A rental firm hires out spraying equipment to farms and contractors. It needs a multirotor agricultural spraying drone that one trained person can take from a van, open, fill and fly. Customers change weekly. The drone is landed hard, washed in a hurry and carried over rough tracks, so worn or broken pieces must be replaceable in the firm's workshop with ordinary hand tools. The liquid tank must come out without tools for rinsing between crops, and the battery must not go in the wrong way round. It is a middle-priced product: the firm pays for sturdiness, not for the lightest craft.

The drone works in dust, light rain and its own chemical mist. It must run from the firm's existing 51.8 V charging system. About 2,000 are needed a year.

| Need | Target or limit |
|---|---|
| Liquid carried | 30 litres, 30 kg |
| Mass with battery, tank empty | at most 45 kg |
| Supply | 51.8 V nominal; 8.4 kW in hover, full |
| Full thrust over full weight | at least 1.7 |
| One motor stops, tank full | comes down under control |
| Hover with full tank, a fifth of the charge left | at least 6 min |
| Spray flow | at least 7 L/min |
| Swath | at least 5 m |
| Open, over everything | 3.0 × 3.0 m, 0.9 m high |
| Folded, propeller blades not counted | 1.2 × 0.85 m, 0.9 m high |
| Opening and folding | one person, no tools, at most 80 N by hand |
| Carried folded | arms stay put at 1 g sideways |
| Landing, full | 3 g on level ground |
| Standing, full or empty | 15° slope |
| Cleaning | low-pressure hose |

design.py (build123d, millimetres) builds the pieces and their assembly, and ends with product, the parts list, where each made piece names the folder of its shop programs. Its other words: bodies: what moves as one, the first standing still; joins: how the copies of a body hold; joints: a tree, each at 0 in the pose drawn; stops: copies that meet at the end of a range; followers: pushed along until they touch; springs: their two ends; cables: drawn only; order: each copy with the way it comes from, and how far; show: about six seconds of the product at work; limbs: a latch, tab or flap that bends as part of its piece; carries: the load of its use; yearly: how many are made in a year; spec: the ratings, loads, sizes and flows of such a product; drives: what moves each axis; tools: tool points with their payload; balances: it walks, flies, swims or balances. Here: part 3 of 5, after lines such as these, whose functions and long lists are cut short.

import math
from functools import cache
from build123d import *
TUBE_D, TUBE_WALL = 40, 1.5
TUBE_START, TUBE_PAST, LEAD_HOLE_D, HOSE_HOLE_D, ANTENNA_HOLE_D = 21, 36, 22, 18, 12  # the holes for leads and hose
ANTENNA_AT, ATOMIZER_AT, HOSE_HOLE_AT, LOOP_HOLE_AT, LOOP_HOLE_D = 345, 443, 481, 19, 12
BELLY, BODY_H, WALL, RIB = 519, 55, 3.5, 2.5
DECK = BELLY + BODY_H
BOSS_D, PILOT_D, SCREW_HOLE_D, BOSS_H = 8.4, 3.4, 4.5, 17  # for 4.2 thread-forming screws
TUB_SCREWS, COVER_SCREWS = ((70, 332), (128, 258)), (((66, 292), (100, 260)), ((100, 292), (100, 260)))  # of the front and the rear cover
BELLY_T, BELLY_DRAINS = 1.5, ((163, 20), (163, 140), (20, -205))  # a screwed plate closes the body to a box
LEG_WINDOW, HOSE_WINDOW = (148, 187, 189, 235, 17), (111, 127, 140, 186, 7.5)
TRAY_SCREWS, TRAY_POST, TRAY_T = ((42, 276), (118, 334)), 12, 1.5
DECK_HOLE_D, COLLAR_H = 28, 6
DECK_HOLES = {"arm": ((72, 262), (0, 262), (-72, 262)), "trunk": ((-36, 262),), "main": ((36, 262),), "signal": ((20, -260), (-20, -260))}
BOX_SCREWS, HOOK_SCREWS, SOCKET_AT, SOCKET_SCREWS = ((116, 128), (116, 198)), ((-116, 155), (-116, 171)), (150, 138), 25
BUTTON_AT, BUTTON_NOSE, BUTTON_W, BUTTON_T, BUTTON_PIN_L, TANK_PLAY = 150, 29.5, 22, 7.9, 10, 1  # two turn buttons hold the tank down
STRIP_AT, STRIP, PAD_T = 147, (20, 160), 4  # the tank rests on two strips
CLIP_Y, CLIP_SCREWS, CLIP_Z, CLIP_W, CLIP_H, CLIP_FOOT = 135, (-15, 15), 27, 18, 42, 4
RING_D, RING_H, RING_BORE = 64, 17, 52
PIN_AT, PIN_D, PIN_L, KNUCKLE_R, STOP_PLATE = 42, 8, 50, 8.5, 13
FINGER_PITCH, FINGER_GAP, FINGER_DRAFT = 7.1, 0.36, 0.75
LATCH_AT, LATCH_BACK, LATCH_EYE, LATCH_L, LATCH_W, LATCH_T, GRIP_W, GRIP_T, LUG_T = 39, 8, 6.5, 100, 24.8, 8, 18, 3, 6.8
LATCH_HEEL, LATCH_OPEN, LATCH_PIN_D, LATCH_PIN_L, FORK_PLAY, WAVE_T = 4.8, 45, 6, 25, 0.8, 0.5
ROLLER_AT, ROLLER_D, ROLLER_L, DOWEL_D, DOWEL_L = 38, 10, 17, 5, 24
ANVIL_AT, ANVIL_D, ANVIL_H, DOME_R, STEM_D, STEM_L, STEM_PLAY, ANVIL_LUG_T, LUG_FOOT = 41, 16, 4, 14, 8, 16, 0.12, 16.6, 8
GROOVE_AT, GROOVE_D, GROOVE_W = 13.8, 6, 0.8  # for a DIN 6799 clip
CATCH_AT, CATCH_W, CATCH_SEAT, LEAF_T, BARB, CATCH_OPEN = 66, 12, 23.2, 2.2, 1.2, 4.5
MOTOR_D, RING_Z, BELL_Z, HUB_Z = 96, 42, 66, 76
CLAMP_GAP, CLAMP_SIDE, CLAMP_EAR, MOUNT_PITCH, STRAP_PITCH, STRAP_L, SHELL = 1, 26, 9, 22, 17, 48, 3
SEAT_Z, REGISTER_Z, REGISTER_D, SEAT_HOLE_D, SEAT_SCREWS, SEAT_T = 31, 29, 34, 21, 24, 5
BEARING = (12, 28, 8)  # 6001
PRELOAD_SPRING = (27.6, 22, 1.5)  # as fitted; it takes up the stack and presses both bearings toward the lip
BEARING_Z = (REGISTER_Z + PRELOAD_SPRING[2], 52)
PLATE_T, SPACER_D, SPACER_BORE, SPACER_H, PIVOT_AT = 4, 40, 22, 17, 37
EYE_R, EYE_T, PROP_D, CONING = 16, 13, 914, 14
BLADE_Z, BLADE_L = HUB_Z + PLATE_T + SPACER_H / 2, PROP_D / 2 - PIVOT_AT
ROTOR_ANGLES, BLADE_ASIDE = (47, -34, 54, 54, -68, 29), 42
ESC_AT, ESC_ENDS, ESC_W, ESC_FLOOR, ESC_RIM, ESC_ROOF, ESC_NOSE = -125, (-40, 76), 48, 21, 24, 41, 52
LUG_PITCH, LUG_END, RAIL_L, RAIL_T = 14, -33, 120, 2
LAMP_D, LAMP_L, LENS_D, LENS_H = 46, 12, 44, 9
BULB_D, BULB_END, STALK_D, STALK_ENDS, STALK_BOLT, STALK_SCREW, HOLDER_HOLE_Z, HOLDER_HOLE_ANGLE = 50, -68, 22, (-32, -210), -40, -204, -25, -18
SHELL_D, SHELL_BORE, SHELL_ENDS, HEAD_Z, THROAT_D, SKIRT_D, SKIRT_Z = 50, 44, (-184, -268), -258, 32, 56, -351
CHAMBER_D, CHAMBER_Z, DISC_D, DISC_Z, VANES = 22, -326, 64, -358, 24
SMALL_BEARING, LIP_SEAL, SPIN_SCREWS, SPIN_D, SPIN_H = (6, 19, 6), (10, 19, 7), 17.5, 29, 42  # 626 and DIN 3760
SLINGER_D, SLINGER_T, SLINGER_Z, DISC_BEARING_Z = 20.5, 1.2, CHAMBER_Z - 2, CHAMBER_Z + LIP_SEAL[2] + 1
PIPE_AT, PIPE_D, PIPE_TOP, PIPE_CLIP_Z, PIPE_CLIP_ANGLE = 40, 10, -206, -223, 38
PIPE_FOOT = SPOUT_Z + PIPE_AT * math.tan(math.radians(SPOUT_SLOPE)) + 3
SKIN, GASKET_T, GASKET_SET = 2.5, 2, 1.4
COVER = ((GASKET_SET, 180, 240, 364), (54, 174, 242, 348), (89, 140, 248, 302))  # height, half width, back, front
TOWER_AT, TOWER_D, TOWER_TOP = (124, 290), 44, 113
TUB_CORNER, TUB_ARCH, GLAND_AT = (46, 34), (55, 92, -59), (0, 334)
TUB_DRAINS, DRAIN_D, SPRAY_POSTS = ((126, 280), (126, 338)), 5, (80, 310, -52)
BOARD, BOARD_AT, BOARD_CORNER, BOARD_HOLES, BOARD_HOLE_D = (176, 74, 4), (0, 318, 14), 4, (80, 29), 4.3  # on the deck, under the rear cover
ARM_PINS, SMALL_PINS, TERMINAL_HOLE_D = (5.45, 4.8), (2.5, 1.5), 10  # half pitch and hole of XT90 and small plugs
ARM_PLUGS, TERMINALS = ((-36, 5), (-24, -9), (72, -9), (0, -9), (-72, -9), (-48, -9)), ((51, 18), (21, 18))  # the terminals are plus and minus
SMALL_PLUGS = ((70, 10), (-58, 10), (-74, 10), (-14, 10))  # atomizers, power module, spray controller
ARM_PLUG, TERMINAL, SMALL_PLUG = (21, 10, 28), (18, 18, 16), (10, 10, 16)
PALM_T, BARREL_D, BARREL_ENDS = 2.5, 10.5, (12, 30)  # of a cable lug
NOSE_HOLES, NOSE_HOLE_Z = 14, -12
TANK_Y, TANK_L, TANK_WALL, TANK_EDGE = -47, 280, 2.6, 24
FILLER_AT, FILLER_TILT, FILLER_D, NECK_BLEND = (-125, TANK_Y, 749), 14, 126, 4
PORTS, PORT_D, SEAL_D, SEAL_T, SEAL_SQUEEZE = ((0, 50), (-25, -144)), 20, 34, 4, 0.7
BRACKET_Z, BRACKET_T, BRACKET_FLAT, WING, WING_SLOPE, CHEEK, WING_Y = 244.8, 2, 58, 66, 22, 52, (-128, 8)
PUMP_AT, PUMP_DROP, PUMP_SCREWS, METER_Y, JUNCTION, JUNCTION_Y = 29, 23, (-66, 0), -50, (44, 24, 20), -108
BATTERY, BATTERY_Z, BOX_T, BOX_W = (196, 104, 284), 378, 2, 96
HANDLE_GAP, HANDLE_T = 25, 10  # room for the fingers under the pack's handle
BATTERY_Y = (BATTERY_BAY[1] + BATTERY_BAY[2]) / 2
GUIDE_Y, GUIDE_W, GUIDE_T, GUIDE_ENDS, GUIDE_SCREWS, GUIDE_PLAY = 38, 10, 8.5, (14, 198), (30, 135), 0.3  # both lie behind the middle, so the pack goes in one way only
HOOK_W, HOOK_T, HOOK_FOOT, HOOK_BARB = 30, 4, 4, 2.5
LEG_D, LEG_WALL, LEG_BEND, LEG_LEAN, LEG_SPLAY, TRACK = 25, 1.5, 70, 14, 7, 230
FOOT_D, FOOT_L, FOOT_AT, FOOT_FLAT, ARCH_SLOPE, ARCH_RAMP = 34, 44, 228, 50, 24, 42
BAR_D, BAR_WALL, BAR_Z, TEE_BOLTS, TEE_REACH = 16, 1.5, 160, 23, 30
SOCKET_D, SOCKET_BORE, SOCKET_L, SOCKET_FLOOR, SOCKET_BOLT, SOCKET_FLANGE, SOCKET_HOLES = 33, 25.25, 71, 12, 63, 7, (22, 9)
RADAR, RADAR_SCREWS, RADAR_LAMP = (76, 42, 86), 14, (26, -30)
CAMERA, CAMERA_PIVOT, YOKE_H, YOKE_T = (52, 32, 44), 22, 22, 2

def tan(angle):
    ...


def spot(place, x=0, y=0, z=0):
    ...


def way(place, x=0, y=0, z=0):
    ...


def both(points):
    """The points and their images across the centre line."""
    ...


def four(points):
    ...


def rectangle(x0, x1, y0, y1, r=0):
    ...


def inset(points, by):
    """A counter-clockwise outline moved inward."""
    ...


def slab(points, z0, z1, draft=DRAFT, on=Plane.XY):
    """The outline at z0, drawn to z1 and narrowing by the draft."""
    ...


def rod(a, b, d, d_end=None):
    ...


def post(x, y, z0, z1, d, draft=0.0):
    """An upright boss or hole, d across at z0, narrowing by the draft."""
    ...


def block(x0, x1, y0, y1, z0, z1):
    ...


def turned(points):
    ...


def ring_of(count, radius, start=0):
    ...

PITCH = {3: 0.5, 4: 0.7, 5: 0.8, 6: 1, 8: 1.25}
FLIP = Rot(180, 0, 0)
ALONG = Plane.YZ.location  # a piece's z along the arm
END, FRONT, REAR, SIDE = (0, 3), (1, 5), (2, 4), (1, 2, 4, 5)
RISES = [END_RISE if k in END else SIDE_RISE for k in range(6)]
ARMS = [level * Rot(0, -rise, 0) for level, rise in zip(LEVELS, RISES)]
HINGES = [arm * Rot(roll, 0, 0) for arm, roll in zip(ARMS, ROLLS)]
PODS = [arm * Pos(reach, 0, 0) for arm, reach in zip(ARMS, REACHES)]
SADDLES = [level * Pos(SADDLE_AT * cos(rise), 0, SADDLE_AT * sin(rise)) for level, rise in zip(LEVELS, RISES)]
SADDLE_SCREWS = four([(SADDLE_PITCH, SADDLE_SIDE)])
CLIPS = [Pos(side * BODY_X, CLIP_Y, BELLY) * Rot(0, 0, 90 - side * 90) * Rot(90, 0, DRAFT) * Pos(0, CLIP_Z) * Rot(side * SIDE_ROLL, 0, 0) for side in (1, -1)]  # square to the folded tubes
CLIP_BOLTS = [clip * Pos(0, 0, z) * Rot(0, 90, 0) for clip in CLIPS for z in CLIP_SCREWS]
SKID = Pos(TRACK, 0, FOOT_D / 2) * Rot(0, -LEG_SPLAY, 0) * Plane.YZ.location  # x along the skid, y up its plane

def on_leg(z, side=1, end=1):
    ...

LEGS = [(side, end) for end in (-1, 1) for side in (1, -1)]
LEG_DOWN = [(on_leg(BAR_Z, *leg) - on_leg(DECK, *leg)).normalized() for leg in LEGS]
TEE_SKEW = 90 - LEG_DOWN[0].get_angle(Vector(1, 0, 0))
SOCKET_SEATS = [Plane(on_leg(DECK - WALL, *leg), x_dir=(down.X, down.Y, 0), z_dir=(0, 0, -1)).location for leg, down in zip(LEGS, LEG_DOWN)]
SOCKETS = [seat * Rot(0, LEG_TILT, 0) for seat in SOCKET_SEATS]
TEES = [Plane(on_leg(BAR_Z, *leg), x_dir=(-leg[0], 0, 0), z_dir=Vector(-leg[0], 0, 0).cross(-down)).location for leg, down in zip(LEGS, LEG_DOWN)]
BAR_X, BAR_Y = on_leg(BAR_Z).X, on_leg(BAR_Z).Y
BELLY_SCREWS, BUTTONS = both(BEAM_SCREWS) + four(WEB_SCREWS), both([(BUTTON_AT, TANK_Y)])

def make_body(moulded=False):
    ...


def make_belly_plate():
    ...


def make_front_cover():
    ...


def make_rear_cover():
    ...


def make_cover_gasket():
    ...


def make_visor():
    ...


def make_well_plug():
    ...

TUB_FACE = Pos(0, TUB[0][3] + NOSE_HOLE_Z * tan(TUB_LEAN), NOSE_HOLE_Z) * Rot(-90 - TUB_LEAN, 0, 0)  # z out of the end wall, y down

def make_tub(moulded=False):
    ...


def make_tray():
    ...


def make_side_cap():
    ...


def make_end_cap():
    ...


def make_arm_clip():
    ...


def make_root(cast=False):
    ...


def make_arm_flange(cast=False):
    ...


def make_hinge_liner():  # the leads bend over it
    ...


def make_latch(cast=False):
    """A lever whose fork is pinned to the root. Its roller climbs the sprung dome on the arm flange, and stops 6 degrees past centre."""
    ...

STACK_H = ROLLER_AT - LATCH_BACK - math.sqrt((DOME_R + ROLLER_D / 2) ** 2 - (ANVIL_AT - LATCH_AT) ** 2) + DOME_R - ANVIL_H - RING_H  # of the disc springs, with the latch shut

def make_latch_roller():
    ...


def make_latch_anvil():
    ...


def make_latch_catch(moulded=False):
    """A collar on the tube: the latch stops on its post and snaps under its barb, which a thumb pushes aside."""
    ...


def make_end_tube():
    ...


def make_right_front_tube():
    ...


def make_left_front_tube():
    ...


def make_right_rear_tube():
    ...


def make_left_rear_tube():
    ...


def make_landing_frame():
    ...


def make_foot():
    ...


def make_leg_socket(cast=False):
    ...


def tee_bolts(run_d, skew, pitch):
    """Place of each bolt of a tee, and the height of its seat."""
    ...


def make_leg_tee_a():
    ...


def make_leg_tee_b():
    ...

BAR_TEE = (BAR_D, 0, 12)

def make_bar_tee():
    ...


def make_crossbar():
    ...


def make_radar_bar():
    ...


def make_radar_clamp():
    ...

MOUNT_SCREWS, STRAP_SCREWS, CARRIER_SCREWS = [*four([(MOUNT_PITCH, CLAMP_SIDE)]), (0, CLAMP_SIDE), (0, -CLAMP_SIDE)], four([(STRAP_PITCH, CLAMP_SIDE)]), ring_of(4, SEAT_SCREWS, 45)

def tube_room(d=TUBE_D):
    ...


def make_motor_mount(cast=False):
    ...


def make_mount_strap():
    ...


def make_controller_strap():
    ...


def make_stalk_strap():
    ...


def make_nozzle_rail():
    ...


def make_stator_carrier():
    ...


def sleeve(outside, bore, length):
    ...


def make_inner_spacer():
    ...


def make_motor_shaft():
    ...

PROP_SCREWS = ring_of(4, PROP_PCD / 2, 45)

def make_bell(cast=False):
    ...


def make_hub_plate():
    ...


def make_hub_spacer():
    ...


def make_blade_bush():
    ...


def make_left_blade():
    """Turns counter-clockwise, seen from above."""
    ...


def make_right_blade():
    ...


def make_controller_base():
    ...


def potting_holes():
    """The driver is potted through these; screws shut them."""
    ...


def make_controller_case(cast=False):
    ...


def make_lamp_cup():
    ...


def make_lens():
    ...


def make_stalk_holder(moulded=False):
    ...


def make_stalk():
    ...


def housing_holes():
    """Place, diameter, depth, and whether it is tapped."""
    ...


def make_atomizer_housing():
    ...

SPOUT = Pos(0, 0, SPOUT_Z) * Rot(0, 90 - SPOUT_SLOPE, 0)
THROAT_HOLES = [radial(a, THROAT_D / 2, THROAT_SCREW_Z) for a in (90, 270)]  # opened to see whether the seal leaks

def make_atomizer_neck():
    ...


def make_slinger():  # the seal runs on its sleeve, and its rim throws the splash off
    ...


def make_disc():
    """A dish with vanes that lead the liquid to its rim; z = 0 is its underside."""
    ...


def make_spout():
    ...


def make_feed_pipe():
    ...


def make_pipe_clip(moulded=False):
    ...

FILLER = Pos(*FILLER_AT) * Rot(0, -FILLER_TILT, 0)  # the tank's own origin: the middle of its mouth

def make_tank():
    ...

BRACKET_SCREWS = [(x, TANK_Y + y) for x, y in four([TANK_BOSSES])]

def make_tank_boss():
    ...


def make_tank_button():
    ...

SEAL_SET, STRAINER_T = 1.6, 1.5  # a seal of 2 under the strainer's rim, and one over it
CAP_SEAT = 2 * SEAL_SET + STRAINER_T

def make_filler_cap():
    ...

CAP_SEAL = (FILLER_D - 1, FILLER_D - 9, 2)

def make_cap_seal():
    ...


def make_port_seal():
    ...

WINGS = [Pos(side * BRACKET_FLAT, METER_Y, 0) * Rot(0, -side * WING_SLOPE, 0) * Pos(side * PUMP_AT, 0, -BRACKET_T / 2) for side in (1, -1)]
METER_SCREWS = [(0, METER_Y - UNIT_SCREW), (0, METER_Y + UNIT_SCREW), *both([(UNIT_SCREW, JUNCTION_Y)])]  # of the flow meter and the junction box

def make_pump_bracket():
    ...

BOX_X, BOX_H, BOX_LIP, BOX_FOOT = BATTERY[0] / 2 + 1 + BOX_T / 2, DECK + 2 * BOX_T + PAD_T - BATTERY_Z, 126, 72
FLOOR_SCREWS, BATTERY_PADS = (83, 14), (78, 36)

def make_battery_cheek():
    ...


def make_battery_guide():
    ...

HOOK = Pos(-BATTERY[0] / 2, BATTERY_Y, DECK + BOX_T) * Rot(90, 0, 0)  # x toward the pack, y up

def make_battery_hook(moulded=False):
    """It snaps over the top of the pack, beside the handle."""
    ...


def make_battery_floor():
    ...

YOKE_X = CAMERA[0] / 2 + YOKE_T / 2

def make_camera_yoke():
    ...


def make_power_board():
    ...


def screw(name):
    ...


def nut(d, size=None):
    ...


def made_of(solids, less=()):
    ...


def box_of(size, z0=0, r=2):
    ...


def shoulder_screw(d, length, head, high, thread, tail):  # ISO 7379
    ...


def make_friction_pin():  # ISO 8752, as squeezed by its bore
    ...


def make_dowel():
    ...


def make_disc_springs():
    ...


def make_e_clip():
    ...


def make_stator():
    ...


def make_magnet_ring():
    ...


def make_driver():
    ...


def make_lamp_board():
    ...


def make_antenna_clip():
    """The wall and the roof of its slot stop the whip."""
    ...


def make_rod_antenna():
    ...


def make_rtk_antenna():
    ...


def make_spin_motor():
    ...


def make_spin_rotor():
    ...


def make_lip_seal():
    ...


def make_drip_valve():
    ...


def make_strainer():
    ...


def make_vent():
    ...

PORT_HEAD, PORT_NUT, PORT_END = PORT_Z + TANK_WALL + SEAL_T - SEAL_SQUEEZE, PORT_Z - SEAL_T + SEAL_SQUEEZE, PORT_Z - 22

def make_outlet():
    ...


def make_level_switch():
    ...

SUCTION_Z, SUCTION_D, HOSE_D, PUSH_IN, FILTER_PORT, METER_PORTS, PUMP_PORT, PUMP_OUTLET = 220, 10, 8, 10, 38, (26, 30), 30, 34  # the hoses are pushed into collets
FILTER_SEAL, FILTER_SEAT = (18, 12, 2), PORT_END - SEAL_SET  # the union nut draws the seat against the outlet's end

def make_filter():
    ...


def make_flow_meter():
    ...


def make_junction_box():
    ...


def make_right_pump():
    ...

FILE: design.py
def make_left_pump():
    return mirror(make_right_pump(), Plane.YZ)


def make_pump_rotor():
    z = -PUMP_DROP
    return made_of([rod((0, -30.1, z), (0, -79.9, z), 23), rod((0, -6, z), (0, -87, z), 6), rod((1.5, -5, z), (1.5, -13, z), 13)])


COUPLING_L = 36


def make_coupling_socket():
    return made_of([turned([(HOSE_D - 0.08, -PUSH_IN), (14, -PUSH_IN), (14, 6), (19, 8), (19, 24), (10, 24), (10, 10), (5, 10), (5, 0), (HOSE_D - 0.08, 0)]), block(-5, 5, 8, 13, 16, 23)])


def make_coupling_plug():
    return made_of([turned([(5, 10), (9.9, 10), (9.9, 24), (14, 24), (14, COUPLING_L + PUSH_IN), (HOSE_D, COUPLING_L + PUSH_IN), (HOSE_D, COUPLING_L), (5, COUPLING_L)])])


NOSE_Z = DECK + 14 - BATTERY_Z  # the underside of the battery's plug


def make_battery():
    (w, d, h), (sx, sy) = BATTERY, (SOCKET_AT[0], SOCKET_AT[1] - BATTERY_Y)
    x, y = BOX_X - BOX_T / 2 - GUIDE_T - GUIDE_PLAY, GUIDE_W / 2 + GUIDE_PLAY
    grooves = [block(*sorted((side * x, side * w)), GUIDE_Y - y, GUIDE_Y + y, 0, GUIDE_ENDS[1]) for side in (1, -1)]
    handle = slab(rectangle(-60, 60, h - 20, h + HANDLE_GAP + HANDLE_T, 10), -9, 9, 0, Plane.XZ) - slab(rectangle(-48, 48, h - 10, h + HANDLE_GAP, 4), -9, 9, 0, Plane.XZ)
    return made_of([box_of(BATTERY, 0, 8), slab(rectangle(w / 2 - 10, sx + 17, sy - 22, sy + 30, 6), NOSE_Z, NOSE_Z + 36, 0), handle],
                   [Pos(sx, sy) * box_of((14, 30, 19), NOSE_Z), *grooves] + [block(-70 + 30 * k, -50 + 30 * k, y, y + 2, 30, 170) for k in range(5) for y in (-d / 2, d / 2 - 2)])


def make_battery_socket():  # its tapered nose floats 1 mm each way, so it bears no load of the pack
    nose = rectangle(-6.9, 6.9, -14.9, 14.9, 2.5)
    return made_of([box_of((26, 62, 4), 0, 4), box_of((19, 33, 40), -40, 3), box_of((20, 36, 8), 4), slab(nose, 12, 24, 0), slab(nose, 24, 30, 18)], [post(0, y, 0, 4, SCREW_HOLE_D) for y in (-SOCKET_SCREWS, SOCKET_SCREWS)])


def make_terminal():
    return made_of([box_of(TERMINAL, r=1), post(0, 0, 0, -BOARD[2], TERMINAL_HOLE_D - 0.2)], [post(0, 0, TERMINAL[2], 2, 8)])


def make_cable_lug():
    (x0, x1), z = BARREL_ENDS, BARREL_D / 2
    return made_of([slab(rectangle(-8, x0 + 2, -8, 8, 5), 0, PALM_T, 0), rod((x0, 0, z + 0.2), (x1, 0, z + 0.2), BARREL_D)], [post(0, 0, 0, PALM_T, 8.4)])


SEAL_HOLES = {"arm": [*both([(ARM_PINS[0], 2, 5.5)]), *both([(5, -7, 4)])], "main": [(x, y, 8) for x, y in four([(5, 5)])], "signal": [(0, 0, 4), *((x, y, 4) for x, y in four([(6, 6)]))],
              "trunk": [*both([(3.5, -2, 5.5), (3.5, 6, 5.5), (10, 2, 5.5)]), *both([(5, -9, 4)])]}  # place and diameter


def cable_seal(kind):
    return made_of([post(0, 0, 0, COLLAR_H, DECK_HOLE_D + 0.5), post(0, 0, COLLAR_H, COLLAR_H + 1.5, DECK_HOLE_D + 4)], [post(x, y, 0, COLLAR_H + 2, d) for x, y, d in SEAL_HOLES[kind]])


def make_radar():
    w, d, h = RADAR
    return made_of([box_of(RADAR, -h, 6), post(28, -8, 0, 6, 10)], [post(0, y, 0, -10, 4) for y in (-RADAR_SCREWS, RADAR_SCREWS)] + [block(-w / 2 + 8, w / 2 - 8, -d / 2, -d / 2 + 0.6, -h + 8, -8)])


def make_camera():
    w, d, h = CAMERA
    body = slab(rectangle(-w / 2, w / 2, -10, h - 10, 7), -d / 2, d / 2, 0)
    return made_of([body, Pos(0, 15) * turned([(0, 0), (22, 0), (22, d / 2 + 5), (17, d / 2 + 5), (15, d / 2 + 3), (0, d / 2 + 4.5)])], [rod((side * w / 2, 0, 0), (side * (w / 2 - 8), 0, 0), 3) for side in (1, -1)])


def make_status_lamp():
    return made_of([box_of((42, 18, 11), 0, 5)], [post(x, 0, 0, 8, 4) for x in (-NOSE_HOLES, NOSE_HOLES)])


def module(size, sockets):  # a cased board with its sockets
    return made_of([box_of(size)] + [block(x - 3, x + 3, -size[1] / 2 - 2, 0, 4, 10) for x in sockets])


def make_spray_controller():
    x = SPRAY_POSTS[0]
    return made_of([box_of((2 * x + 14, 16, 3), 0, 4), Pos(0, -14) * box_of((84, 44, 22))], [post(side * x, 0, 0, 3, SCREW_HOLE_D) for side in (1, -1)])


def make_inline_plug():
    return made_of([turned([(4.2, -38), (8, -38), (10, -34), (17, -33), (17, -27), (13, -26), (13, 0), (9.9, 0), (9.9, 9), (4.2, 9)])])


def make_inline_socket():
    return made_of([turned([(4.2, 9), (10, 9), (10, 0), (13, 0), (13, 26), (17, 27), (17, 33), (10, 34), (8, 38), (4.2, 38)])])


def make_grommet():
    return made_of([turned([(8.4, -2), (17, -2), (17, 0), (12, 0), (12, SKIN), (14.4, SKIN), (12, SKIN + 2), (8.4, SKIN + 2)])])


def make_slot_grommet():  # lines the belly plate's window for a hose
    x0, x1, y0, y1, r = HOSE_WINDOW
    window = rectangle((x0 - x1) / 2, (x1 - x0) / 2, y0, y1, r)
    return made_of([slab(window, 0, BELLY_T, 0), *(slab(inset(window, -1.5), z, z + 1, 0) for z in (-1, BELLY_T))], [slab(inset(window, 1.2), -1, BELLY_T + 1, 0)])


def tube_grommet(hole, bore, proud):
    wall = tube_room() - tube_room(TUBE_D - 2 * TUBE_WALL) - post(0, 0, 0, -TUBE_D, hole)
    return made_of([post(0, 0, 0, -TUBE_D, hole + 3) & tube_room(TUBE_D + 2 * proud)], [wall, tube_room(TUBE_D - 2 * TUBE_WALL - 2.4), post(0, 0, 0, -TUBE_D, bore)])


def cable_tie(d):
    return made_of([post(0, 0, -2, 2, d + 2.4), block(d / 2, d / 2 + 8, -3, 3, -2.5, 2.5)], [post(0, 0, -3, 3, d), post(d / 2 + 2.8, 0, -3, 3, 4.2)])


LEAD_GAP = Vector(8.4, 6.3)  # from the pumps' signal lead to their supply lead


def make_lead_tie():
    loop = rectangle(-2.1, LEAD_GAP.length + 2.1, -2.1, 2.1, 2)
    return made_of([slab(inset(loop, -1.2), -2, 2, 0), block(2, 8, 2.5, 7, -2.5, 2.5), block(4.4, 5.6, 7, 38, -2, 2)], [slab(loop, -3, 3, 0)])


# ---- Where everything sits ----

def at_each(places, spots, turn=Location()):
    return [place * Pos(*xyz) * turn for place in places for xyz in spots]


def some(places, arms):
    return [places[k] for k in arms]


BODY = Pos(0, 0, BELLY)
ENDS = [Rot(0, 0, 180), Location()]  # nose, tail
UNDERSIDE = BODY * Pos(0, 0, -BELLY_T)
DECKS, BELLIES = [end * Pos(0, 0, DECK) for end in ENDS], [end * UNDERSIDE for end in ENDS]
TRAY, POWER_MODULE = DECKS[0] * Pos(0, 0, TRAY_POST + TRAY_T), Pos(-138, 322, DECK)
WELLS = [deck * Pos(x, y, 3) for deck, screws in zip(DECKS, COVER_SCREWS) for x, y in both(screws)]
TUB_FACES = [belly * TUB_FACE for belly in BELLIES]
BOARD_TOP = DECKS[1] * Pos(*BOARD_AT) * Pos(0, 0, BOARD[2])
SEALS = {kind: at_each(DECKS[1:], places) for kind, places in DECK_HOLES.items()}
POLES_AT = at_each([BOARD_TOP], [(x, y, TERMINAL[2] + PALM_T) for x, y in TERMINALS])
LUG_WAYS = [spot(SEALS["main"][0], x, y) - POLES_AT[k % 2].position for k, (x, y, _) in enumerate(SEAL_HOLES["main"])]
LUGS = [Plane(POLES_AT[k % 2].position, x_dir=(to.X, to.Y, 0), z_dir=(0, 0, -1 if k // 2 else 1)).location for k, to in enumerate(LUG_WAYS)]  # back to back
SPRAY_BOX = BELLIES[0] * Pos(0, *SPRAY_POSTS[1:])
VISOR_LEAN = math.degrees(math.atan((COVER[0][3] - COVER[1][3]) / (COVER[1][0] - COVER[0][0])))
VISOR = Pos(0, -COVER[0][3], DECK + GASKET_SET) * Rot(90 - VISOR_LEAN, 0, 0) * Pos(0, 0.5, 0)
SADDLE_SEATS = [(saddle * Pos(x, y, x * tan(rise))) for saddle, rise in zip(SADDLES, RISES) for x, y in SADDLE_SCREWS]
FINGERS = (7 * FINGER_PITCH - FINGER_GAP) / 2
PINS = [hinge * Pos(0, PIN_AT, 0) * (FLIP if k < 4 else Location()) * Pos(0, 0, FINGERS + 0.1) for k, hinge in enumerate(HINGES)]
LATCHES = [hinge * Pos(-LATCH_BACK, -LATCH_AT, 0) for hinge in HINGES]
LATCH_PINS = [latch * (Location() if way(latch, z=1).Z > 0 else FLIP) * Pos(0, 0, LATCH_PIN_L / 2) for latch in LATCHES]
ANVILS = [hinge * ALONG * Pos(-ANVIL_AT, 0, RING_H + STACK_H) for hinge in HINGES]
CATCHES = [hinge * ALONG * Pos(0, 0, CATCH_AT) * Rot(0, 0, 180) for hinge in HINGES]
CONTROLLERS = [pod * Pos(ESC_AT, 0, 0) for pod in PODS]
LAMPS = [pod * Pos(TUBE_PAST, 0, 0) * ALONG for pod in PODS]
ROTORS = [pod * Rot(0, 0, angle) for pod, angle in zip(PODS, ROTOR_ANGLES)]
PIVOTS = [rotor * Rot(0, 0, half) * Pos(PIVOT_AT, 0, BLADE_Z) for rotor in ROTORS for half in (0, 180)]
ANTENNAS = [ARMS[k] * Pos(ANTENNA_AT, 0, 0) for k in FRONT]
ATOMIZERS = [ARMS[k] * Pos(ATOMIZER_AT, 0, 0) for k in REAR]
BAR_TEES = [Pos(0, end * BAR_Y, BAR_Z) * Rot(0, 0, -90 * end) for end in (-1, 1)]
RADAR_HANG = Pos(0, 0, BAR_Z)
PUMP_PLATE = Pos(0, 0, BRACKET_Z)
PUMPS = [PUMP_PLATE * wing for wing in WINGS]
COUPLINGS = [pump * Pos(0, PUMP_OUTLET, -PUMP_DROP - 6) * Rot(-90, 0, 0) for pump in PUMPS]
PUMP_FEET = [PUMP_PLATE * Pos(x, y, BRACKET_T / 2) * Rot(0, 0, 0 if y > TANK_Y else 180) for x, y in BRACKET_SCREWS]
BATTERY_SEAT = Pos(0, BATTERY_Y, BATTERY_Z)
BATTERY_FLOOR = BATTERY_SEAT * Pos(0, 0, -PAD_T)
GUIDES = [BATTERY_FLOOR * Plane((side * (BOX_X - BOX_T / 2), GUIDE_Y, -1.5 * BOX_T), x_dir=(0, 0, 1), z_dir=(-side, 0, 0)).location for side in (1, -1)]
EYE = TUB_FACES[0] * Pos(0, 0, CAMERA_PIVOT)
OUTWARD = [way(tee, z=1).Y * end > 0 for tee, (_, end) in zip(TEES, LEGS)]  # half A of this tee lies outside
LEG_BOLTS = [(tee * Pos(x, y, 0) * Rot(0 if out else 180, 0, 0), z) for tee, out in zip(TEES, OUTWARD) for x, y, z in tee_bolts(LEG_D, TEE_SKEW, TEE_BOLTS)[:2]]
BAR_BOLTS = [(tee * Pos(TEE_REACH, 0, 0) * Rot(0 if out else 180, 0, 0), BAR_D / 2 + WALL) for tee, out in zip(TEES, OUTWARD)] + [(tee * Pos(x, y, 0), z) for tee in BAR_TEES for x, y, z in tee_bolts(*BAR_TEE)]
SOCKET_R = SOCKET_D / 2 - 1 + (SOCKET_L - SOCKET_BOLT + 5) * tan(0.8)
SOCKET_BOLTS = [socket * Pos(0, 0, SOCKET_BOLT) * Rot(-90, 0, 0) for socket in SOCKETS]
STALK_BOLTS = [at * Pos(0, 0, STALK_BOLT) * Rot(-90, 0, 0) for at in ATOMIZERS]
BULB_R = BULB_D / 2 - 0.55

LOOP_PLUGS = [PODS[k] * Pos(-74, 0, -66) * Rot(0, 94, 0) for k in REAR]
LEAD = [Vector(p) for p in ((-5, -338, 420), (-30, -292, 370), (-48, -267, 348), (-72, -248, 333), (-110, -216, 325), (-144, -176, 333), (-146, -90, 345))]
LEG_TIES = [Plane(on_leg(z, *LEGS[0]), x_dir=Vector(0, 1, 0) - LEG_DOWN[0] * LEG_DOWN[0].Y, z_dir=LEG_DOWN[0]).location for z in (428, 284)]
BAR_TIES = [Plane((x, -BAR_Y, BAR_Z), x_dir=(0, 1, 0), z_dir=(-1, 0, 0)).location for x in (112, 60)]


def along_lead(k, t):
    """A place on the k-th straight of the hanging lead, with x toward the lead beside it."""
    along = (LEAD[k + 1] - LEAD[k]).normalized()
    return Plane(LEAD[k] + (LEAD[k + 1] - LEAD[k]) * t, x_dir=LEAD_GAP - along * LEAD_GAP.dot(along), z_dir=along).location


if __name__ == "__main__":
    def copies(piece, places):
        return [place * piece for place in places]

    left_blade, right_blade = make_left_blade(), make_right_blade()
    assembly = Compound(children=[
        BODY * make_body(),  # Body-1
        *copies(made_of(post(0, 0, 0, -12, 7), post(0, 0, 0, -12, 6)), at_each(SADDLE_SEATS, [(0, 0, 2.5)], FLIP)),  # Saddle insert
        *copies(make_root(), [hinge * ALONG * FLIP for hinge in HINGES]),  # Root
        *copies(make_side_cap(), some(SADDLES, SIDE)),  # Side cap
        *copies(make_end_cap(), some(SADDLES, END)),  # End cap
        *copies(screw("ISO4762 M6x25"), at_each(SADDLE_SEATS, [(0, 0, -12)], FLIP)),  # Saddle screw
        *copies(make_arm_clip(), CLIPS),  # Arm clip
        *copies(screw("ISO7380 M5x16"), at_each(CLIP_BOLTS, [(0, 0, CLIP_FOOT - 0.1)])),  # Clip screw
        *copies(nut(5), at_each(CLIP_BOLTS, [(0, 0, -WALL - 0.06)], FLIP)),  # Clip nut
        UNDERSIDE * make_belly_plate(),  # Belly plate-1
        *copies(screw("TAPPING 4.2x16"), at_each([UNDERSIDE], BELLY_SCREWS, FLIP)),  # Belly screw
        *copies(make_slot_grommet(), at_each([UNDERSIDE], both([(sum(HOSE_WINDOW[:2]) / 2, 0)]))),  # Slot grommet
        *copies(made_of(post(0, 0, 0, -10, 6), post(0, 0, 0, -10, 5)), at_each([BODY], BUTTONS, FLIP)),  # Button insert
        *copies(make_tank_button(), at_each([UNDERSIDE], BUTTONS)),  # Tank button
        *copies(sleeve(12, 6.4, WAVE_T), at_each([BODY * Pos(0, 0, -BUTTON_PIN_L)], BUTTONS)),  # Button washer
        *copies(shoulder_screw(LATCH_PIN_D, BUTTON_PIN_L, 10, 4.5, 5, 9.5), at_each([BODY * Pos(0, 0, -BUTTON_PIN_L)], BUTTONS, FLIP)),  # Button pin
        *copies(make_landing_frame(), [SKID, Rot(0, 0, 180) * SKID]),  # Landing frame
        *copies(make_foot(), [turn * SKID * Pos(end * FOOT_AT - FOOT_L / 2, 0, 0) * Rot(0, 90, 0) for turn in ENDS[::-1] for end in (-1, 1)]),  # Foot
        *copies(make_leg_socket(), SOCKETS),  # Leg socket
        *copies(screw("ISO7380 M5x40"), at_each(SOCKET_BOLTS, [(0, 0, SOCKET_R)])),  # Socket bolt
        *copies(nut(5), at_each(SOCKET_BOLTS, [(0, 0, -SOCKET_R)], FLIP)),  # Socket nut
        *copies(screw("ISO7380 M5x10"), at_each(SOCKET_SEATS, [(x, y, -WALL) for x, y in four([SOCKET_HOLES])], FLIP)),  # Socket screw
        *copies(make_leg_tee_a(), TEES),  # Leg tee A
        *copies(make_leg_tee_b(), [tee * FLIP for tee in TEES]),  # Leg tee B
        *copies(make_crossbar(), [Pos(0, -BAR_Y, BAR_Z) * ENDS[0], Pos(0, BAR_Y, BAR_Z)]),  # Crossbar
        *copies(screw("ISO7380 M4x40"), [at * Pos(0, 0, z) for at, z in LEG_BOLTS]),  # Leg bolt
        *copies(nut(4), [at * Pos(0, 0, -z) * FLIP for at, z in LEG_BOLTS + BAR_BOLTS]),  # Tee nut
        *copies(screw("ISO7380 M4x30"), [at * Pos(0, 0, z) for at, z in BAR_BOLTS]),  # Bar bolt
        *copies(make_bar_tee(), [tee * turn for tee in BAR_TEES for turn in (FLIP, Location())]),  # Bar tee
        RADAR_HANG * Rot(0, 0, 90) * make_radar_bar(),  # Radar bar-1
        *copies(make_radar_clamp(), [RADAR_HANG * FLIP, RADAR_HANG]),  # Radar clamp
        RADAR_HANG * Pos(0, 0, -BAR_D / 2 - SHELL) * make_radar(),  # Radar-1
        RADAR_HANG * Pos(RADAR_LAMP[0], 0.6 - RADAR[1] / 2, RADAR_LAMP[1] - BAR_D / 2 - SHELL) * Rot(90, 0, 0) * made_of(post(0, 0, 0, 2, 7, 25)),  # Radar lamp-1
        *copies(screw("ISO4762 M4x30"), at_each([RADAR_HANG], [(0, y, BAR_D / 2 + SHELL) for y in (-RADAR_SCREWS, RADAR_SCREWS)])),  # Radar screw
        *copies(cable_tie(LEG_D), LEG_TIES),  # Leg tie
        *copies(cable_tie(BAR_D), BAR_TIES),  # Bar tie
        *copies(make_battery_cheek(), [BATTERY_FLOOR * Pos(0, 0, -1.5 * BOX_T) * end for end in ENDS[::-1]]),  # Battery cheek
        BATTERY_FLOOR * Pos(0, 0, -BOX_T) * make_battery_floor(),  # Battery floor-1
        *copies(screw("ISO7380 M4x10"), at_each([BATTERY_FLOOR], four([FLOOR_SCREWS]))),  # Floor screw
        *copies(nut(4), at_each([BATTERY_FLOOR * Pos(0, 0, -2 * BOX_T)], four([FLOOR_SCREWS]), FLIP)),  # Floor nut
        *copies(made_of(post(0, 0, 0, -PAD_T, 16)), at_each([BATTERY_FLOOR], four([BATTERY_PADS]), FLIP)),  # Battery pad
        *copies(make_battery_guide(), GUIDES),  # Battery guide
        *copies(screw("TAPPING 3.5x9.5"), at_each(GUIDES, [(x, 0, -BOX_T) for x in GUIDE_SCREWS], FLIP)),  # Guide screw
        HOOK * make_battery_hook(),  # Battery hook-1
        *copies(screw("TAPPING 4.2x19"), [Pos(x, y, DECK + BOX_T + HOOK_FOOT) for x, y in HOOK_SCREWS]),  # Hook screw
        Pos(*SOCKET_AT, DECK) * make_battery_socket(),  # Battery socket-1
        *copies(screw("TAPPING 4.2x16"), [Pos(x, y, DECK + BOX_T) for x, y in both(BOX_SCREWS)] + [Pos(SOCKET_AT[0], SOCKET_AT[1] + y, DECK + 4) for y in (-SOCKET_SCREWS, SOCKET_SCREWS)]),  # Deck screw
        BATTERY_SEAT * make_battery(),  # Battery-1
        TRAY * Pos(0, 0, -TRAY_T) * make_tray(),  # Tray-1
        *copies(screw("TAPPING 4.2x13"), at_each([TRAY], both(TRAY_SCREWS))),  # Tray screw
        TRAY * Pos(0, 308, 0) * module((56, 58, 20), range(-24, 25, 8)),  # Flight controller-1
        TRAY * Pos(84, 325, 0) * module((52, 30, 15), (-18, 0, 18)),  # RTK receiver-1
        TRAY * Pos(-84, 325, 0) * module((50, 30, 12), (-18, 0, 18)),  # Radio receiver-1
        POWER_MODULE * module((56, 58, 16), range(-24, 25, 8)),  # Power module-1
        *copies(make_cover_gasket(), DECKS),  # Cover gasket
        DECKS[0] * make_front_cover(),  # Front cover-1
        DECKS[1] * make_rear_cover(),  # Rear cover-1
        VISOR * make_visor(),  # Visor-1
        *copies(make_rtk_antenna(), at_each(DECKS[:1], both([(*TOWER_AT, TOWER_TOP)]))),  # RTK antenna
        *copies(nut(8, (13, 4, 4)), at_each(DECKS[:1], both([(*TOWER_AT, TOWER_TOP - SKIN)]), FLIP)),  # Antenna nut
        *copies(sleeve(9, 4.2, 1.5), WELLS),  # Well seal
        *copies(screw("TAPPING 4.2x16"), at_each(WELLS, [(0, 0, 1.2)])),  # Cover screw
        *copies(make_well_plug(), [deck * Pos(x, y, COVER[-1][0]) for deck, screws in zip(DECKS, COVER_SCREWS) for x, y in both(screws)]),  # Well plug
        *copies(make_tub(), BELLIES),  # Tub
        *copies(screw("TAPPING 4.2x16"), at_each(BELLIES, [(x, y, -3) for x, y in both(TUB_SCREWS)], FLIP)),  # Tub screw
        BELLIES[0] * Pos(*GLAND_AT, TUB_ARCH[2]) * make_grommet(),  # Grommet-1
        SPRAY_BOX * make_spray_controller(),  # Spray controller-1
        BOARD_TOP * Pos(0, 0, -BOARD[2]) * make_power_board(),  # Power board-1
        *copies(screw("TAPPING 4.2x13"), at_each([BOARD_TOP], four([BOARD_HOLES])) + at_each([SPRAY_BOX], both([(SPRAY_POSTS[0], 0, 3)]))),  # Board screw
        *copies(box_of(ARM_PLUG), at_each([BOARD_TOP], ARM_PLUGS)),  # Arm plug
        *copies(make_terminal(), at_each([BOARD_TOP], TERMINALS)),  # Main terminal
        *copies(make_cable_lug(), LUGS),  # Cable lug
        *copies(screw("ISO7380 M8x16"), at_each(POLES_AT, [(0, 0, PALM_T)])),  # Terminal screw
        *copies(cable_seal("arm"), SEALS["arm"]),  # Arm grommet
        *copies(cable_seal("trunk"), SEALS["trunk"]),  # Trunk grommet
        *copies(cable_seal("main"), SEALS["main"]),  # Main grommet
        *copies(cable_seal("signal"), SEALS["signal"]),  # Signal grommet
        *copies(box_of(SMALL_PLUG, r=1), at_each([BOARD_TOP], SMALL_PLUGS)),  # Small plug
        TUB_FACES[0] * make_camera_yoke(),  # Camera yoke-1
        *copies(screw("ISO7380 M4x10"), at_each(TUB_FACES[:1], both([(NOSE_HOLES, 0, YOKE_T)]))),  # Yoke screw
        *copies(nut(4), at_each(TUB_FACES[:1], both([(NOSE_HOLES, 0, -SKIN)]), FLIP)),  # Yoke nut
        EYE * make_camera(),  # Camera-1
        *copies(screw("ISO4762 M3x8"), [EYE * Rot(0, side * 90, 0) * Pos(0, 0, YOKE_X + YOKE_T / 2) for side in (1, -1)]),  # Camera screw
        TUB_FACES[1] * make_status_lamp(),  # Status lamp-1
        *copies(screw("ISO7380 M4x8"), at_each(TUB_FACES[1:], both([(NOSE_HOLES, 0, -SKIN)]), FLIP)),  # Status screw
        *copies(box_of((*STRIP, PAD_T)), [Pos(side * STRIP_AT, TANK_Y, DECK) for side in (1, -1)]),  # Tank pad
        FILLER * make_tank(),  # Tank-1
        FILLER * Pos(0, 0, SEAL_SET) * make_strainer(),  # Strainer-1
        *copies(make_cap_seal(), at_each([FILLER], [(0, 0, z + (SEAL_SET - CAP_SEAL[2]) / 2) for z in (0, SEAL_SET + STRAINER_T)])),  # Cap seal
        FILLER * make_filler_cap(),  # Filler cap-1
        FILLER * Pos(0, 0, CAP_SEAT + 3) * make_vent(),  # Vent-1
        *copies(make_port_seal(), [Pos(x, y, z) for x, y in PORTS for z in (PORT_HEAD - SEAL_T, PORT_NUT)]),  # Port seal
        Pos(*PORTS[0]) * make_outlet(),  # Outlet-1
        Pos(*PORTS[1]) * make_level_switch(),  # Level switch-1
        *copies(nut(PORT_D, (28, 7, 7)), [Pos(x, y, PORT_NUT) * FLIP for x, y in PORTS]),  # Port nut
        Pos(*PORTS[0], FILTER_SEAT + (SEAL_SET - FILTER_SEAL[2]) / 2) * sleeve(*FILTER_SEAL),  # Filter seal-1
        Pos(*PORTS[0]) * make_filter(),  # Filter-1
        *copies(make_tank_boss(), PUMP_FEET),  # Tank boss
        *copies(made_of(post(0, 0, 0, -8, 6), post(0, 0, 0, -8, 5)), [at * FLIP for at in PUMP_FEET]),  # Boss insert
        PUMP_PLATE * make_pump_bracket(),  # Pump bracket-1
        *copies(screw("ISO7380 M5x10"), at_each(PUMP_FEET, [(0, 0, -BRACKET_T)], FLIP)),  # Bracket screw
        PUMP_PLATE * Pos(0, JUNCTION_Y, -BRACKET_T / 2) * make_junction_box(),  # Junction box-1
        Pos(0, METER_Y) * make_flow_meter(),  # Flow meter-1
        *copies(screw("ISO7380 M3x8"), at_each([PUMP_PLATE], [(x, y, BRACKET_T / 2) for x, y in METER_SCREWS])),  # Meter screw
        PUMPS[0] * make_right_pump(),  # Right pump-1
        PUMPS[1] * make_left_pump(),  # Left pump-1
        PUMPS[0] * make_pump_rotor(),  # Right pump rotor-1
        PUMPS[1] * make_pump_rotor(),  # Left pump rotor-1
        *copies(screw("ISO7380 M4x8"), at_each(PUMPS, [(0, y, BRACKET_T) for y in PUMP_SCREWS])),  # Pump screw
        *copies(make_coupling_socket(), COUPLINGS),  # Coupling socket
        *copies(make_coupling_plug(), COUPLINGS),  # Coupling plug
        along_lead(0, 0.6) * made_of(turned([(4.2, -20), (8, -20), (12, -12), (12, 14), (15, 15), (15, 20), (4.2, 20)])),  # Lead plug-1
        Pos(LEAD_GAP) * along_lead(2, 0.6) * made_of(box_of((14, 8, 14), -7), post(0, 0, -7, 7, 4.2)),  # Yellow plug-1
        *copies(make_lead_tie(), [along_lead(1, t) for t in (0.15, 0.85)]),  # Lead tie
        *copies(shoulder_screw(PIN_D, PIN_L, 13, 5.5, 6, 11), some(PINS, SIDE)),  # Hinge pin
        *copies(sleeve(12, 6.4, 1.6), at_each(some(PINS, SIDE), [(0, 0, -PIN_L - 1.6)])),  # Pin washer
        *copies(nut(6), at_each(some(PINS, SIDE), [(0, 0, -PIN_L - 1.6)], FLIP)),  # Pin nut
        *copies(make_friction_pin(), some(PINS, END)),  # Friction pin
        *copies(sleeve(12, 4.3, 1), at_each(some(PINS, END), [(0, 0, 0), (0, 0, -PIN_L - 1)])),  # Keeper washer
        *copies(screw("ISO4762 M4x60"), at_each(some(PINS, END), [(0, 0, 1)])),  # Keeper screw
        *copies(nut(4), at_each(some(PINS, END), [(0, 0, -PIN_L - 1)], FLIP)),  # Keeper nut
        *copies(make_latch(), [latch * Rot(90, 0, 0) for latch in LATCHES]),  # Latch
        *copies(make_latch_roller(), at_each(LATCHES, [(ROLLER_AT, 0, -ROLLER_L / 2)])),  # Latch roller
        *copies(make_dowel(), at_each(LATCHES, [(ROLLER_AT, 0, -DOWEL_L / 2)])),  # Roller pin
        *copies(sleeve(12, 6.4, WAVE_T), at_each(LATCHES, [(0, 0, LUG_T / 2), (0, 0, -LUG_T / 2 - WAVE_T)])),  # Latch washer
        *copies(shoulder_screw(LATCH_PIN_D, LATCH_PIN_L, 10, 4.5, 5, 9.5), LATCH_PINS),  # Latch pin
        *copies(nut(5), at_each(LATCH_PINS, [(0, 0, -LATCH_PIN_L)], FLIP)),  # Latch nut
        *copies(make_arm_flange(), [hinge * ALONG for hinge in HINGES]),  # Arm flange
        *copies(make_hinge_liner(), [hinge * ALONG * turn for hinge in HINGES for turn in (FLIP, Location())]),  # Hinge liner
        *copies(make_latch_anvil(), ANVILS),  # Latch anvil
        *copies(make_disc_springs(), at_each(ANVILS, [(0, 0, -STACK_H)])),  # Anvil spring
        *copies(make_e_clip(), at_each(ANVILS, [(0, 0, -GROOVE_AT - 0.7)])),  # Anvil clip
        *copies(make_latch_catch(), CATCHES),  # Latch catch
        *copies(make_end_tube(), some(ARMS, END)),  # End tube
        ARMS[FRONT[0]] * make_right_front_tube(),  # Right front tube-1
        ARMS[FRONT[1]] * make_left_front_tube(),  # Left front tube-1
        ARMS[REAR[0]] * make_right_rear_tube(),  # Right rear tube-1
        ARMS[REAR[1]] * make_left_rear_tube(),  # Left rear tube-1
        *copies(screw("ISO7380 M4x8"), [hinge * turn * Pos(CATCH_AT, 0, CATCH_SEAT) for hinge in HINGES for turn in (Location(), FLIP)]),  # Tube screw
        *copies(tube_grommet(HOSE_HOLE_D, 15, 1.2), at_each(some(ARMS, REAR), [(HOSE_HOLE_AT, 0, 0)])),  # Hose grommet
        *copies(tube_grommet(ANTENNA_HOLE_D, 5, -0.1), ANTENNAS),  # Antenna bush
        *copies(make_antenna_clip(), ANTENNAS),  # Antenna clip
        *copies(make_rod_antenna(), ANTENNAS),  # Rod antenna
        *copies(make_controller_base(), CONTROLLERS),  # Controller base
        *copies(make_driver(), CONTROLLERS),  # Motor driver
        *copies(make_controller_case(), CONTROLLERS),  # Controller case
        *copies(screw("ISO7380 M3x4"), [at * hole for at in CONTROLLERS for hole in potting_holes()]),  # Case screw
        *copies(make_controller_strap(), CONTROLLERS),  # Controller strap
        *copies(screw("ISO4762 M4x40"), at_each(CONTROLLERS, [(x, y, -CLAMP_EAR) for x, y in STRAP_SCREWS], FLIP)),  # Controller screw
        *copies(make_nozzle_rail(), at_each(some(CONTROLLERS, REAR), [(0, 0, LUG_END - RAIL_T)])),  # Nozzle rail
        *copies(screw("TAPPING 3.5x9.5"), at_each(some(CONTROLLERS, REAR), both([(LUG_PITCH, 0, LUG_END - RAIL_T)]), FLIP)),  # Rail screw
        *copies(make_motor_mount(), PODS),  # Motor mount
        *copies(make_mount_strap(), PODS),  # Mount strap
        *copies(screw("ISO4762 M4x16"), at_each(PODS, [(x, y, -CLAMP_EAR) for x, y in MOUNT_SCREWS], FLIP)),  # Mount screw
        *copies(make_stator_carrier(), PODS),  # Stator carrier
        *copies(screw("ISO4762 M4x12"), at_each(PODS, [(x, y, SEAT_Z - SEAT_T) for x, y in CARRIER_SCREWS], FLIP)),  # Carrier screw
        *copies(sleeve(BEARING[1], 17.7, BEARING[2]), at_each(PODS, [(0, 0, z) for z in BEARING_Z])),  # Motor bearing outer
        *copies(sleeve(17.1, BEARING[0], BEARING[2]), at_each(PODS, [(0, 0, z) for z in BEARING_Z])),  # Motor bearing inner
        *copies(sleeve(*PRELOAD_SPRING), at_each(PODS, [(0, 0, REGISTER_Z)])),  # Bearing spring
        *copies(make_inner_spacer(), at_each(PODS, [(0, 0, BEARING_Z[0] + BEARING[2])])),  # Inner spacer
        *copies(make_stator(), PODS),  # Stator
        *copies(make_magnet_ring(), ROTORS),  # Magnet ring
        *copies(make_bell(), ROTORS),  # Bell
        *copies(make_motor_shaft(), ROTORS),  # Motor shaft
        *copies(sleeve(15, 5.3, 1.2), at_each(PODS, [(0, 0, BEARING_Z[0] - 1.2)])),  # Shaft washer
        *copies(screw("ISO7380 M5x12"), at_each(PODS, [(0, 0, BEARING_Z[0] - 1.2)], FLIP)),  # Shaft screw
        *copies(make_hub_plate(), at_each(ROTORS, [(0, 0, HUB_Z), (0, 0, HUB_Z + PLATE_T + SPACER_H)])),  # Hub plate
        *copies(make_hub_spacer(), at_each(ROTORS, [(0, 0, HUB_Z + PLATE_T)])),  # Hub spacer
        *copies(screw("ISO7380 M4x35"), at_each(ROTORS, [(x, y, HUB_Z + 2 * PLATE_T + SPACER_H) for x, y in PROP_SCREWS])),  # Hub screw
        *copies(left_blade, some(PIVOTS, (0, 1, 4, 5, 8, 9))),  # Left blade
        *copies(right_blade, some(PIVOTS, (2, 3, 6, 7, 10, 11))),  # Right blade
        *copies(make_blade_bush(), at_each(PIVOTS, [(0, 0, -SPACER_H / 2)])),  # Blade bush
        *copies(sleeve(20, 10.5, 2), at_each(PIVOTS, [(0, 0, -SPACER_H / 2), (0, 0, EYE_T / 2)])),  # Blade washer
        *copies(screw("ISO7380 M6x35"), at_each(PIVOTS, [(0, 0, -SPACER_H / 2 - PLATE_T)], FLIP)),  # Blade bolt
        *copies(nut(6), at_each(PIVOTS, [(0, 0, SPACER_H / 2 + PLATE_T)])),  # Blade nut
        *copies(make_lamp_cup(), LAMPS),  # Lamp cup
        *copies(make_lamp_board(), LAMPS),  # Lamp board
        *copies(make_lens(), at_each(some(LAMPS, FRONT), [(0, 0, LAMP_L)])),  # Red lens
        *copies(make_lens(), at_each(some(LAMPS, END + REAR), [(0, 0, LAMP_L)])),  # White lens
        *copies(make_stalk_holder(), ATOMIZERS),  # Stalk holder
        *copies(make_stalk_strap(), [at * FLIP for at in ATOMIZERS]),  # Stalk strap
        *copies(screw("ISO4762 M4x20"), at_each(ATOMIZERS, [(x, y, CLAMP_EAR) for x, y in STRAP_SCREWS])),  # Holder screw
        *copies(nut(4), at_each(ATOMIZERS, [(x, y, -CLAMP_GAP - 4) for x, y in STRAP_SCREWS], FLIP)),  # Holder nut
        *copies(make_stalk(), ATOMIZERS),  # Stalk
        *copies(screw("ISO4762 M4x55"), at_each(STALK_BOLTS, [(0, 0, BULB_R)])),  # Stalk bolt
        *copies(nut(4), at_each(STALK_BOLTS, [(0, 0, -BULB_R)], FLIP)),  # Stalk nut
        *copies(make_atomizer_housing(), ATOMIZERS),  # Atomizer housing
        *copies(screw("ISO7380 M4x16"), [at * hole for at in ATOMIZERS for hole, *_ in housing_holes()[:2]]),  # Stalk screw
        *copies(make_atomizer_neck(), ATOMIZERS),  # Atomizer neck
        *copies(screw("ISO7380 M3x10"), [at * hole for at in ATOMIZERS for hole, *_ in housing_holes()[4:]]),  # Band screw
        *copies(screw("ISO7380 M3x6"), [at * hole for at in ATOMIZERS for hole in THROAT_HOLES]),  # Throat screw
        *copies(make_spin_motor(), ATOMIZERS),  # Disc motor
        *copies(make_spin_rotor(), ATOMIZERS),  # Disc rotor
        *copies(screw("ISO4762 M3x8"), at_each(ATOMIZERS, [(x, y, HEAD_Z + 2.5) for x, y in ring_of(3, SPIN_SCREWS)])),  # Disc motor screw
        *copies(sleeve(SMALL_BEARING[1], 10.8, SMALL_BEARING[2]), at_each(ATOMIZERS, [(0, 0, DISC_BEARING_Z)])),  # Disc bearing outer
        *copies(sleeve(10.2, SMALL_BEARING[0], SMALL_BEARING[2]), at_each(ATOMIZERS, [(0, 0, DISC_BEARING_Z)])),  # Disc bearing inner
        *copies(make_lip_seal(), at_each(ATOMIZERS, [(0, 0, CHAMBER_Z)])),  # Shaft seal
        *copies(make_slinger(), ATOMIZERS),  # Slinger
        *copies(make_disc(), at_each(ATOMIZERS, [(0, 0, DISC_Z)])),  # Disc
        *copies(nut(5), at_each(ATOMIZERS, [(0, 0, DISC_Z)], FLIP)),  # Disc nut
        *copies(make_spout(), [at * SPOUT for at in ATOMIZERS]),  # Spout
        *copies(make_feed_pipe(), at_each(ATOMIZERS, [(PIPE_AT, 0, PIPE_FOOT)])),  # Feed pipe
        *copies(make_pipe_clip(), at_each(ATOMIZERS, [(0, 0, PIPE_CLIP_Z)])),  # Pipe clip
        *copies(screw("ISO7380 M3x6"), [at * hole * Pos(0, 0, 3) for at in ATOMIZERS for hole, *_ in housing_holes()[2:4]]),  # Pipe screw
        *copies(make_drip_valve(), at_each(ATOMIZERS, [(PIPE_AT, 0, PIPE_TOP)])),  # Drip valve
        *copies(make_inline_plug(), LOOP_PLUGS),  # Atomizer plug
        *copies(make_inline_socket(), LOOP_PLUGS),  # Atomizer socket
    ])


# ---- The product ----

def copy(name, *numbers):
    return [f"{name}-{k}" for k in numbers]


def of(name, k, count=1):
    """The copies that belong to the k-th of several like groups."""
    return copy(name, *range(k * count + 1, (k + 1) * count + 1))


def one(name, k=0):
    return f"{name}-{k + 1}"


def made(name, material, finish, **more):
    return {name: {"folder": name.lower().replace(" ", "_"), "material": material, "finish": finish, **more}}


def bought(name, what, finish, material, grams, **more):
    return {name: {"bought": what, "finish": finish, "material": material, "grams": grams, **more}}


def thread(d, start, end, male=False, pitch=None):
    return {"male": male, "d": d, "pitch": pitch or PITCH[d], "from": list(start), "to": list(end)}


NYLON, CAST, ALLOY, SHEET = "PA6-GF30", "aluminium A380", "aluminium 6061-T6", "aluminium 5052-H32"
BLACK, CHARCOAL, PAINT, ANODISED, ORANGE, RUBBER = "#1c1d20 plastic", "#34373b plastic", "#222326 paint", "#26272b anodised", "#f79a24 plastic", "black rubber"

STANDARD = {
    "Saddle screw": "ISO4762 M6x25", "Clip screw": "ISO7380 M5x16", "Clip nut": "ISO7040 M5", "Belly screw": "TAPPING 4.2x16", "Socket bolt": "ISO7380 M5x40", "Socket nut": "ISO7040 M5",
    "Socket screw": "ISO7380 M5x10", "Leg bolt": "ISO7380 M4x40", "Bar bolt": "ISO7380 M4x30", "Tee nut": "ISO10511 M4", "Radar screw": "ISO4762 M4x30", "Deck screw": "TAPPING 4.2x16",
    "Tray screw": "TAPPING 4.2x13", "Antenna nut": "ISO4035 M8", "Cover screw": "TAPPING 4.2x16", "Tub screw": "TAPPING 4.2x16", "Board screw": "TAPPING 4.2x13", "Yoke screw": "ISO7380 M4x10",
    "Yoke nut": "ISO10511 M4", "Camera screw": "ISO4762 M3x8", "Status screw": "ISO7380 M4x8", "Battery pad": "FOOT 16x4", "Floor screw": "ISO7380 M4x10", "Floor nut": "ISO10511 M4", "Meter screw": "ISO7380 M3x8", "Pump screw": "ISO7380 M4x8",
    "Pin washer": "ISO7089 M6", "Pin nut": "ISO7040 M6", "Latch nut": "ISO7040 M5", "Keeper screw": "ISO4762 M4x60", "Keeper nut": "ISO10511 M4", "Roller pin": "ISO2338 5x24", "Latch washer": "DIN137 M6",
    "Anvil clip": "DIN6799 6", "Tube screw": "ISO7380 M4x8", "Controller screw": "ISO4762 M4x40", "Rail screw": "TAPPING 3.5x9.5",
    "Mount screw": "ISO4762 M4x16", "Carrier screw": "ISO4762 M4x12", "Motor bearing outer": "BEARING 6001", "Motor bearing inner": "BEARING 6001", "Shaft screw": "ISO7380 M5x12",
    "Hub screw": "ISO7380 M4x35", "Blade washer": "NYLON M10", "Blade bolt": "ISO7380 M6x35", "Blade nut": "ISO7040 M6", "Holder screw": "ISO4762 M4x20", "Holder nut": "ISO10511 M4",
    "Stalk bolt": "ISO4762 M4x55", "Stalk nut": "ISO10511 M4", "Stalk screw": "ISO7380 M4x16", "Band screw": "ISO7380 M3x10", "Throat screw": "ISO7380 M3x6", "Case screw": "ISO7380 M3x4", "Disc motor screw": "ISO4762 M3x8",
    "Disc bearing outer": "BEARING 626", "Disc bearing inner": "BEARING 626", "Disc nut": "ISO7040 M5", "Pipe screw": "ISO7380 M3x6", "Saddle insert": "INSERT M6x12",
    "Button insert": "INSERT M5x10", "Boss insert": "INSERT M5x8", "Bracket screw": "ISO7380 M5x10", "Guide screw": "TAPPING 3.5x9.5", "Hook screw": "TAPPING 4.2x19", "Terminal screw": "ISO7380 M8x16"}
A2 = {"material": "stainless steel 304", "finish": "stainless steel"}  # all fasteners stand in the spray; screws in metal threads are set with thread locker
ROTOR_MOTOR = "frameless outrunner motor 96 mm, stator 88 x 18, 36 slots, 42 magnets, 58 V, 100 rpm/V, 100 A peak"
PUMP = "diaphragm pump with brushless motor 58 V 70 W, 4 L/min, inlet {}"
DISC_MOTOR = "sealed brushless motor 58 V 250 W 16000 rpm with driver and long shaft"
WHIP = "2.4 GHz whip antenna with a 0.05 N m torque hinge, on a 40 mm tube clip"
TERRAIN_RADAR = "24 GHz terrain radar 12 V 4 W IP67"
COUPLING = "quick coupling for 8 mm hose, with a shut-off valve in each half, FKM seals"
PUMP_THREADS = [thread(4, (0, y, 0), (0, y, -8)) for y in PUMP_SCREWS]
PIECES = {
    **made("Body", NYLON, CHARCOAL), **made("Side cap", NYLON, CHARCOAL), **made("End cap", NYLON, CHARCOAL), **made("Belly plate", ALLOY, ANODISED),
    **made("Tank button", NYLON, BLACK), **made("Tank boss", "HDPE", "#e4e3dc plastic"), **made("Battery guide", NYLON, BLACK), **made("Battery hook", NYLON, BLACK),
    **made("Arm clip", NYLON, BLACK), **made("Hinge liner", "TPU", BLACK), **made("Latch catch", "acetal (POM)", BLACK),
    **made("Root", CAST, PAINT), **made("Arm flange", CAST, PAINT), **made("Latch", CAST, PAINT), **made("Latch roller", "stainless steel 420", "stainless steel"), **made("Latch anvil", "stainless steel 420", "stainless steel"),
    **made("End tube", ALLOY, ANODISED), **made("Right front tube", ALLOY, ANODISED), **made("Left front tube", ALLOY, ANODISED),
    **made("Right rear tube", ALLOY, ANODISED), **made("Left rear tube", ALLOY, ANODISED),
    **made("Landing frame", ALLOY, ANODISED), **made("Foot", "rubber EPDM", RUBBER), **made("Leg socket", CAST, PAINT), **made("Leg tee A", NYLON, BLACK), **made("Leg tee B", NYLON, BLACK),
    **made("Crossbar", ALLOY, ANODISED), **made("Bar tee", NYLON, BLACK), **made("Radar bar", ALLOY, ANODISED), **made("Radar clamp", NYLON, BLACK),
    **made("Battery cheek", SHEET, ANODISED), **made("Battery floor", SHEET, ANODISED), **made("Tray", SHEET, "aluminium"), **made("Cover gasket", "foam", RUBBER), **made("Front cover", "ASA", ORANGE), **made("Rear cover", "ASA", ORANGE),
    **made("Visor", "ASA", "#3b3c43 plastic"), **made("Well plug", "rubber EPDM", RUBBER), **made("Tub", "ASA", "#6f706a plastic"), **made("Power board", "FR4", "green"), **made("Camera yoke", SHEET, ANODISED),
    **made("Tank", "HDPE", "#e4e3dc plastic", threads=[thread(FILLER_D, (0, 0, 0), (0, 0, -22), True, 4)]),
    **made("Filler cap", "PP", "#2c2e30 plastic", threads=[thread(FILLER_D, (0, 0, 0), (0, 0, -19), False, 4)]),
    **made("Cap seal", "rubber EPDM", RUBBER), **made("Port seal", "rubber EPDM", RUBBER), **made("Pump bracket", SHEET, ANODISED),
    **made("Controller base", NYLON, BLACK), **made("Controller case", CAST, "#303236 paint"), **made("Controller strap", NYLON, BLACK), **made("Nozzle rail", SHEET, ANODISED),
    **made("Motor mount", CAST, PAINT), **made("Mount strap", NYLON, BLACK), **made("Stator carrier", ALLOY, "aluminium"), **made("Inner spacer", ALLOY, "aluminium"),
    **made("Bell", CAST, PAINT), **made("Motor shaft", "stainless steel 303", "stainless steel"), **made("Blade bush", "stainless steel 303", "stainless steel"), **made("Hub plate", SHEET, ANODISED), **made("Hub spacer", ALLOY, ANODISED),
    **made("Left blade", NYLON, BLACK), **made("Right blade", NYLON, BLACK),
    **made("Lamp cup", "ASA", BLACK), **made("Red lens", "PC", "#ffc4c8 plastic", folder="lens"), **made("White lens", "PC", "#eefbf2 plastic", folder="lens"),
    **made("Stalk holder", NYLON, BLACK), **made("Stalk strap", NYLON, BLACK), **made("Stalk", ALLOY, ANODISED), **made("Atomizer housing", ALLOY, ANODISED), **made("Atomizer neck", ALLOY, ANODISED),
    **made("Disc", "acetal (POM)", "#e8e8e4 plastic"), **made("Slinger", "stainless steel 303", "stainless steel"), **made("Spout", ALLOY, ANODISED), **made("Feed pipe", ALLOY, ANODISED), **made("Pipe clip", NYLON, BLACK),
    **{name: {"bought": what, **(A2 if what.startswith(("ISO", "TAPPING")) else {})} for name, what in STANDARD.items()},
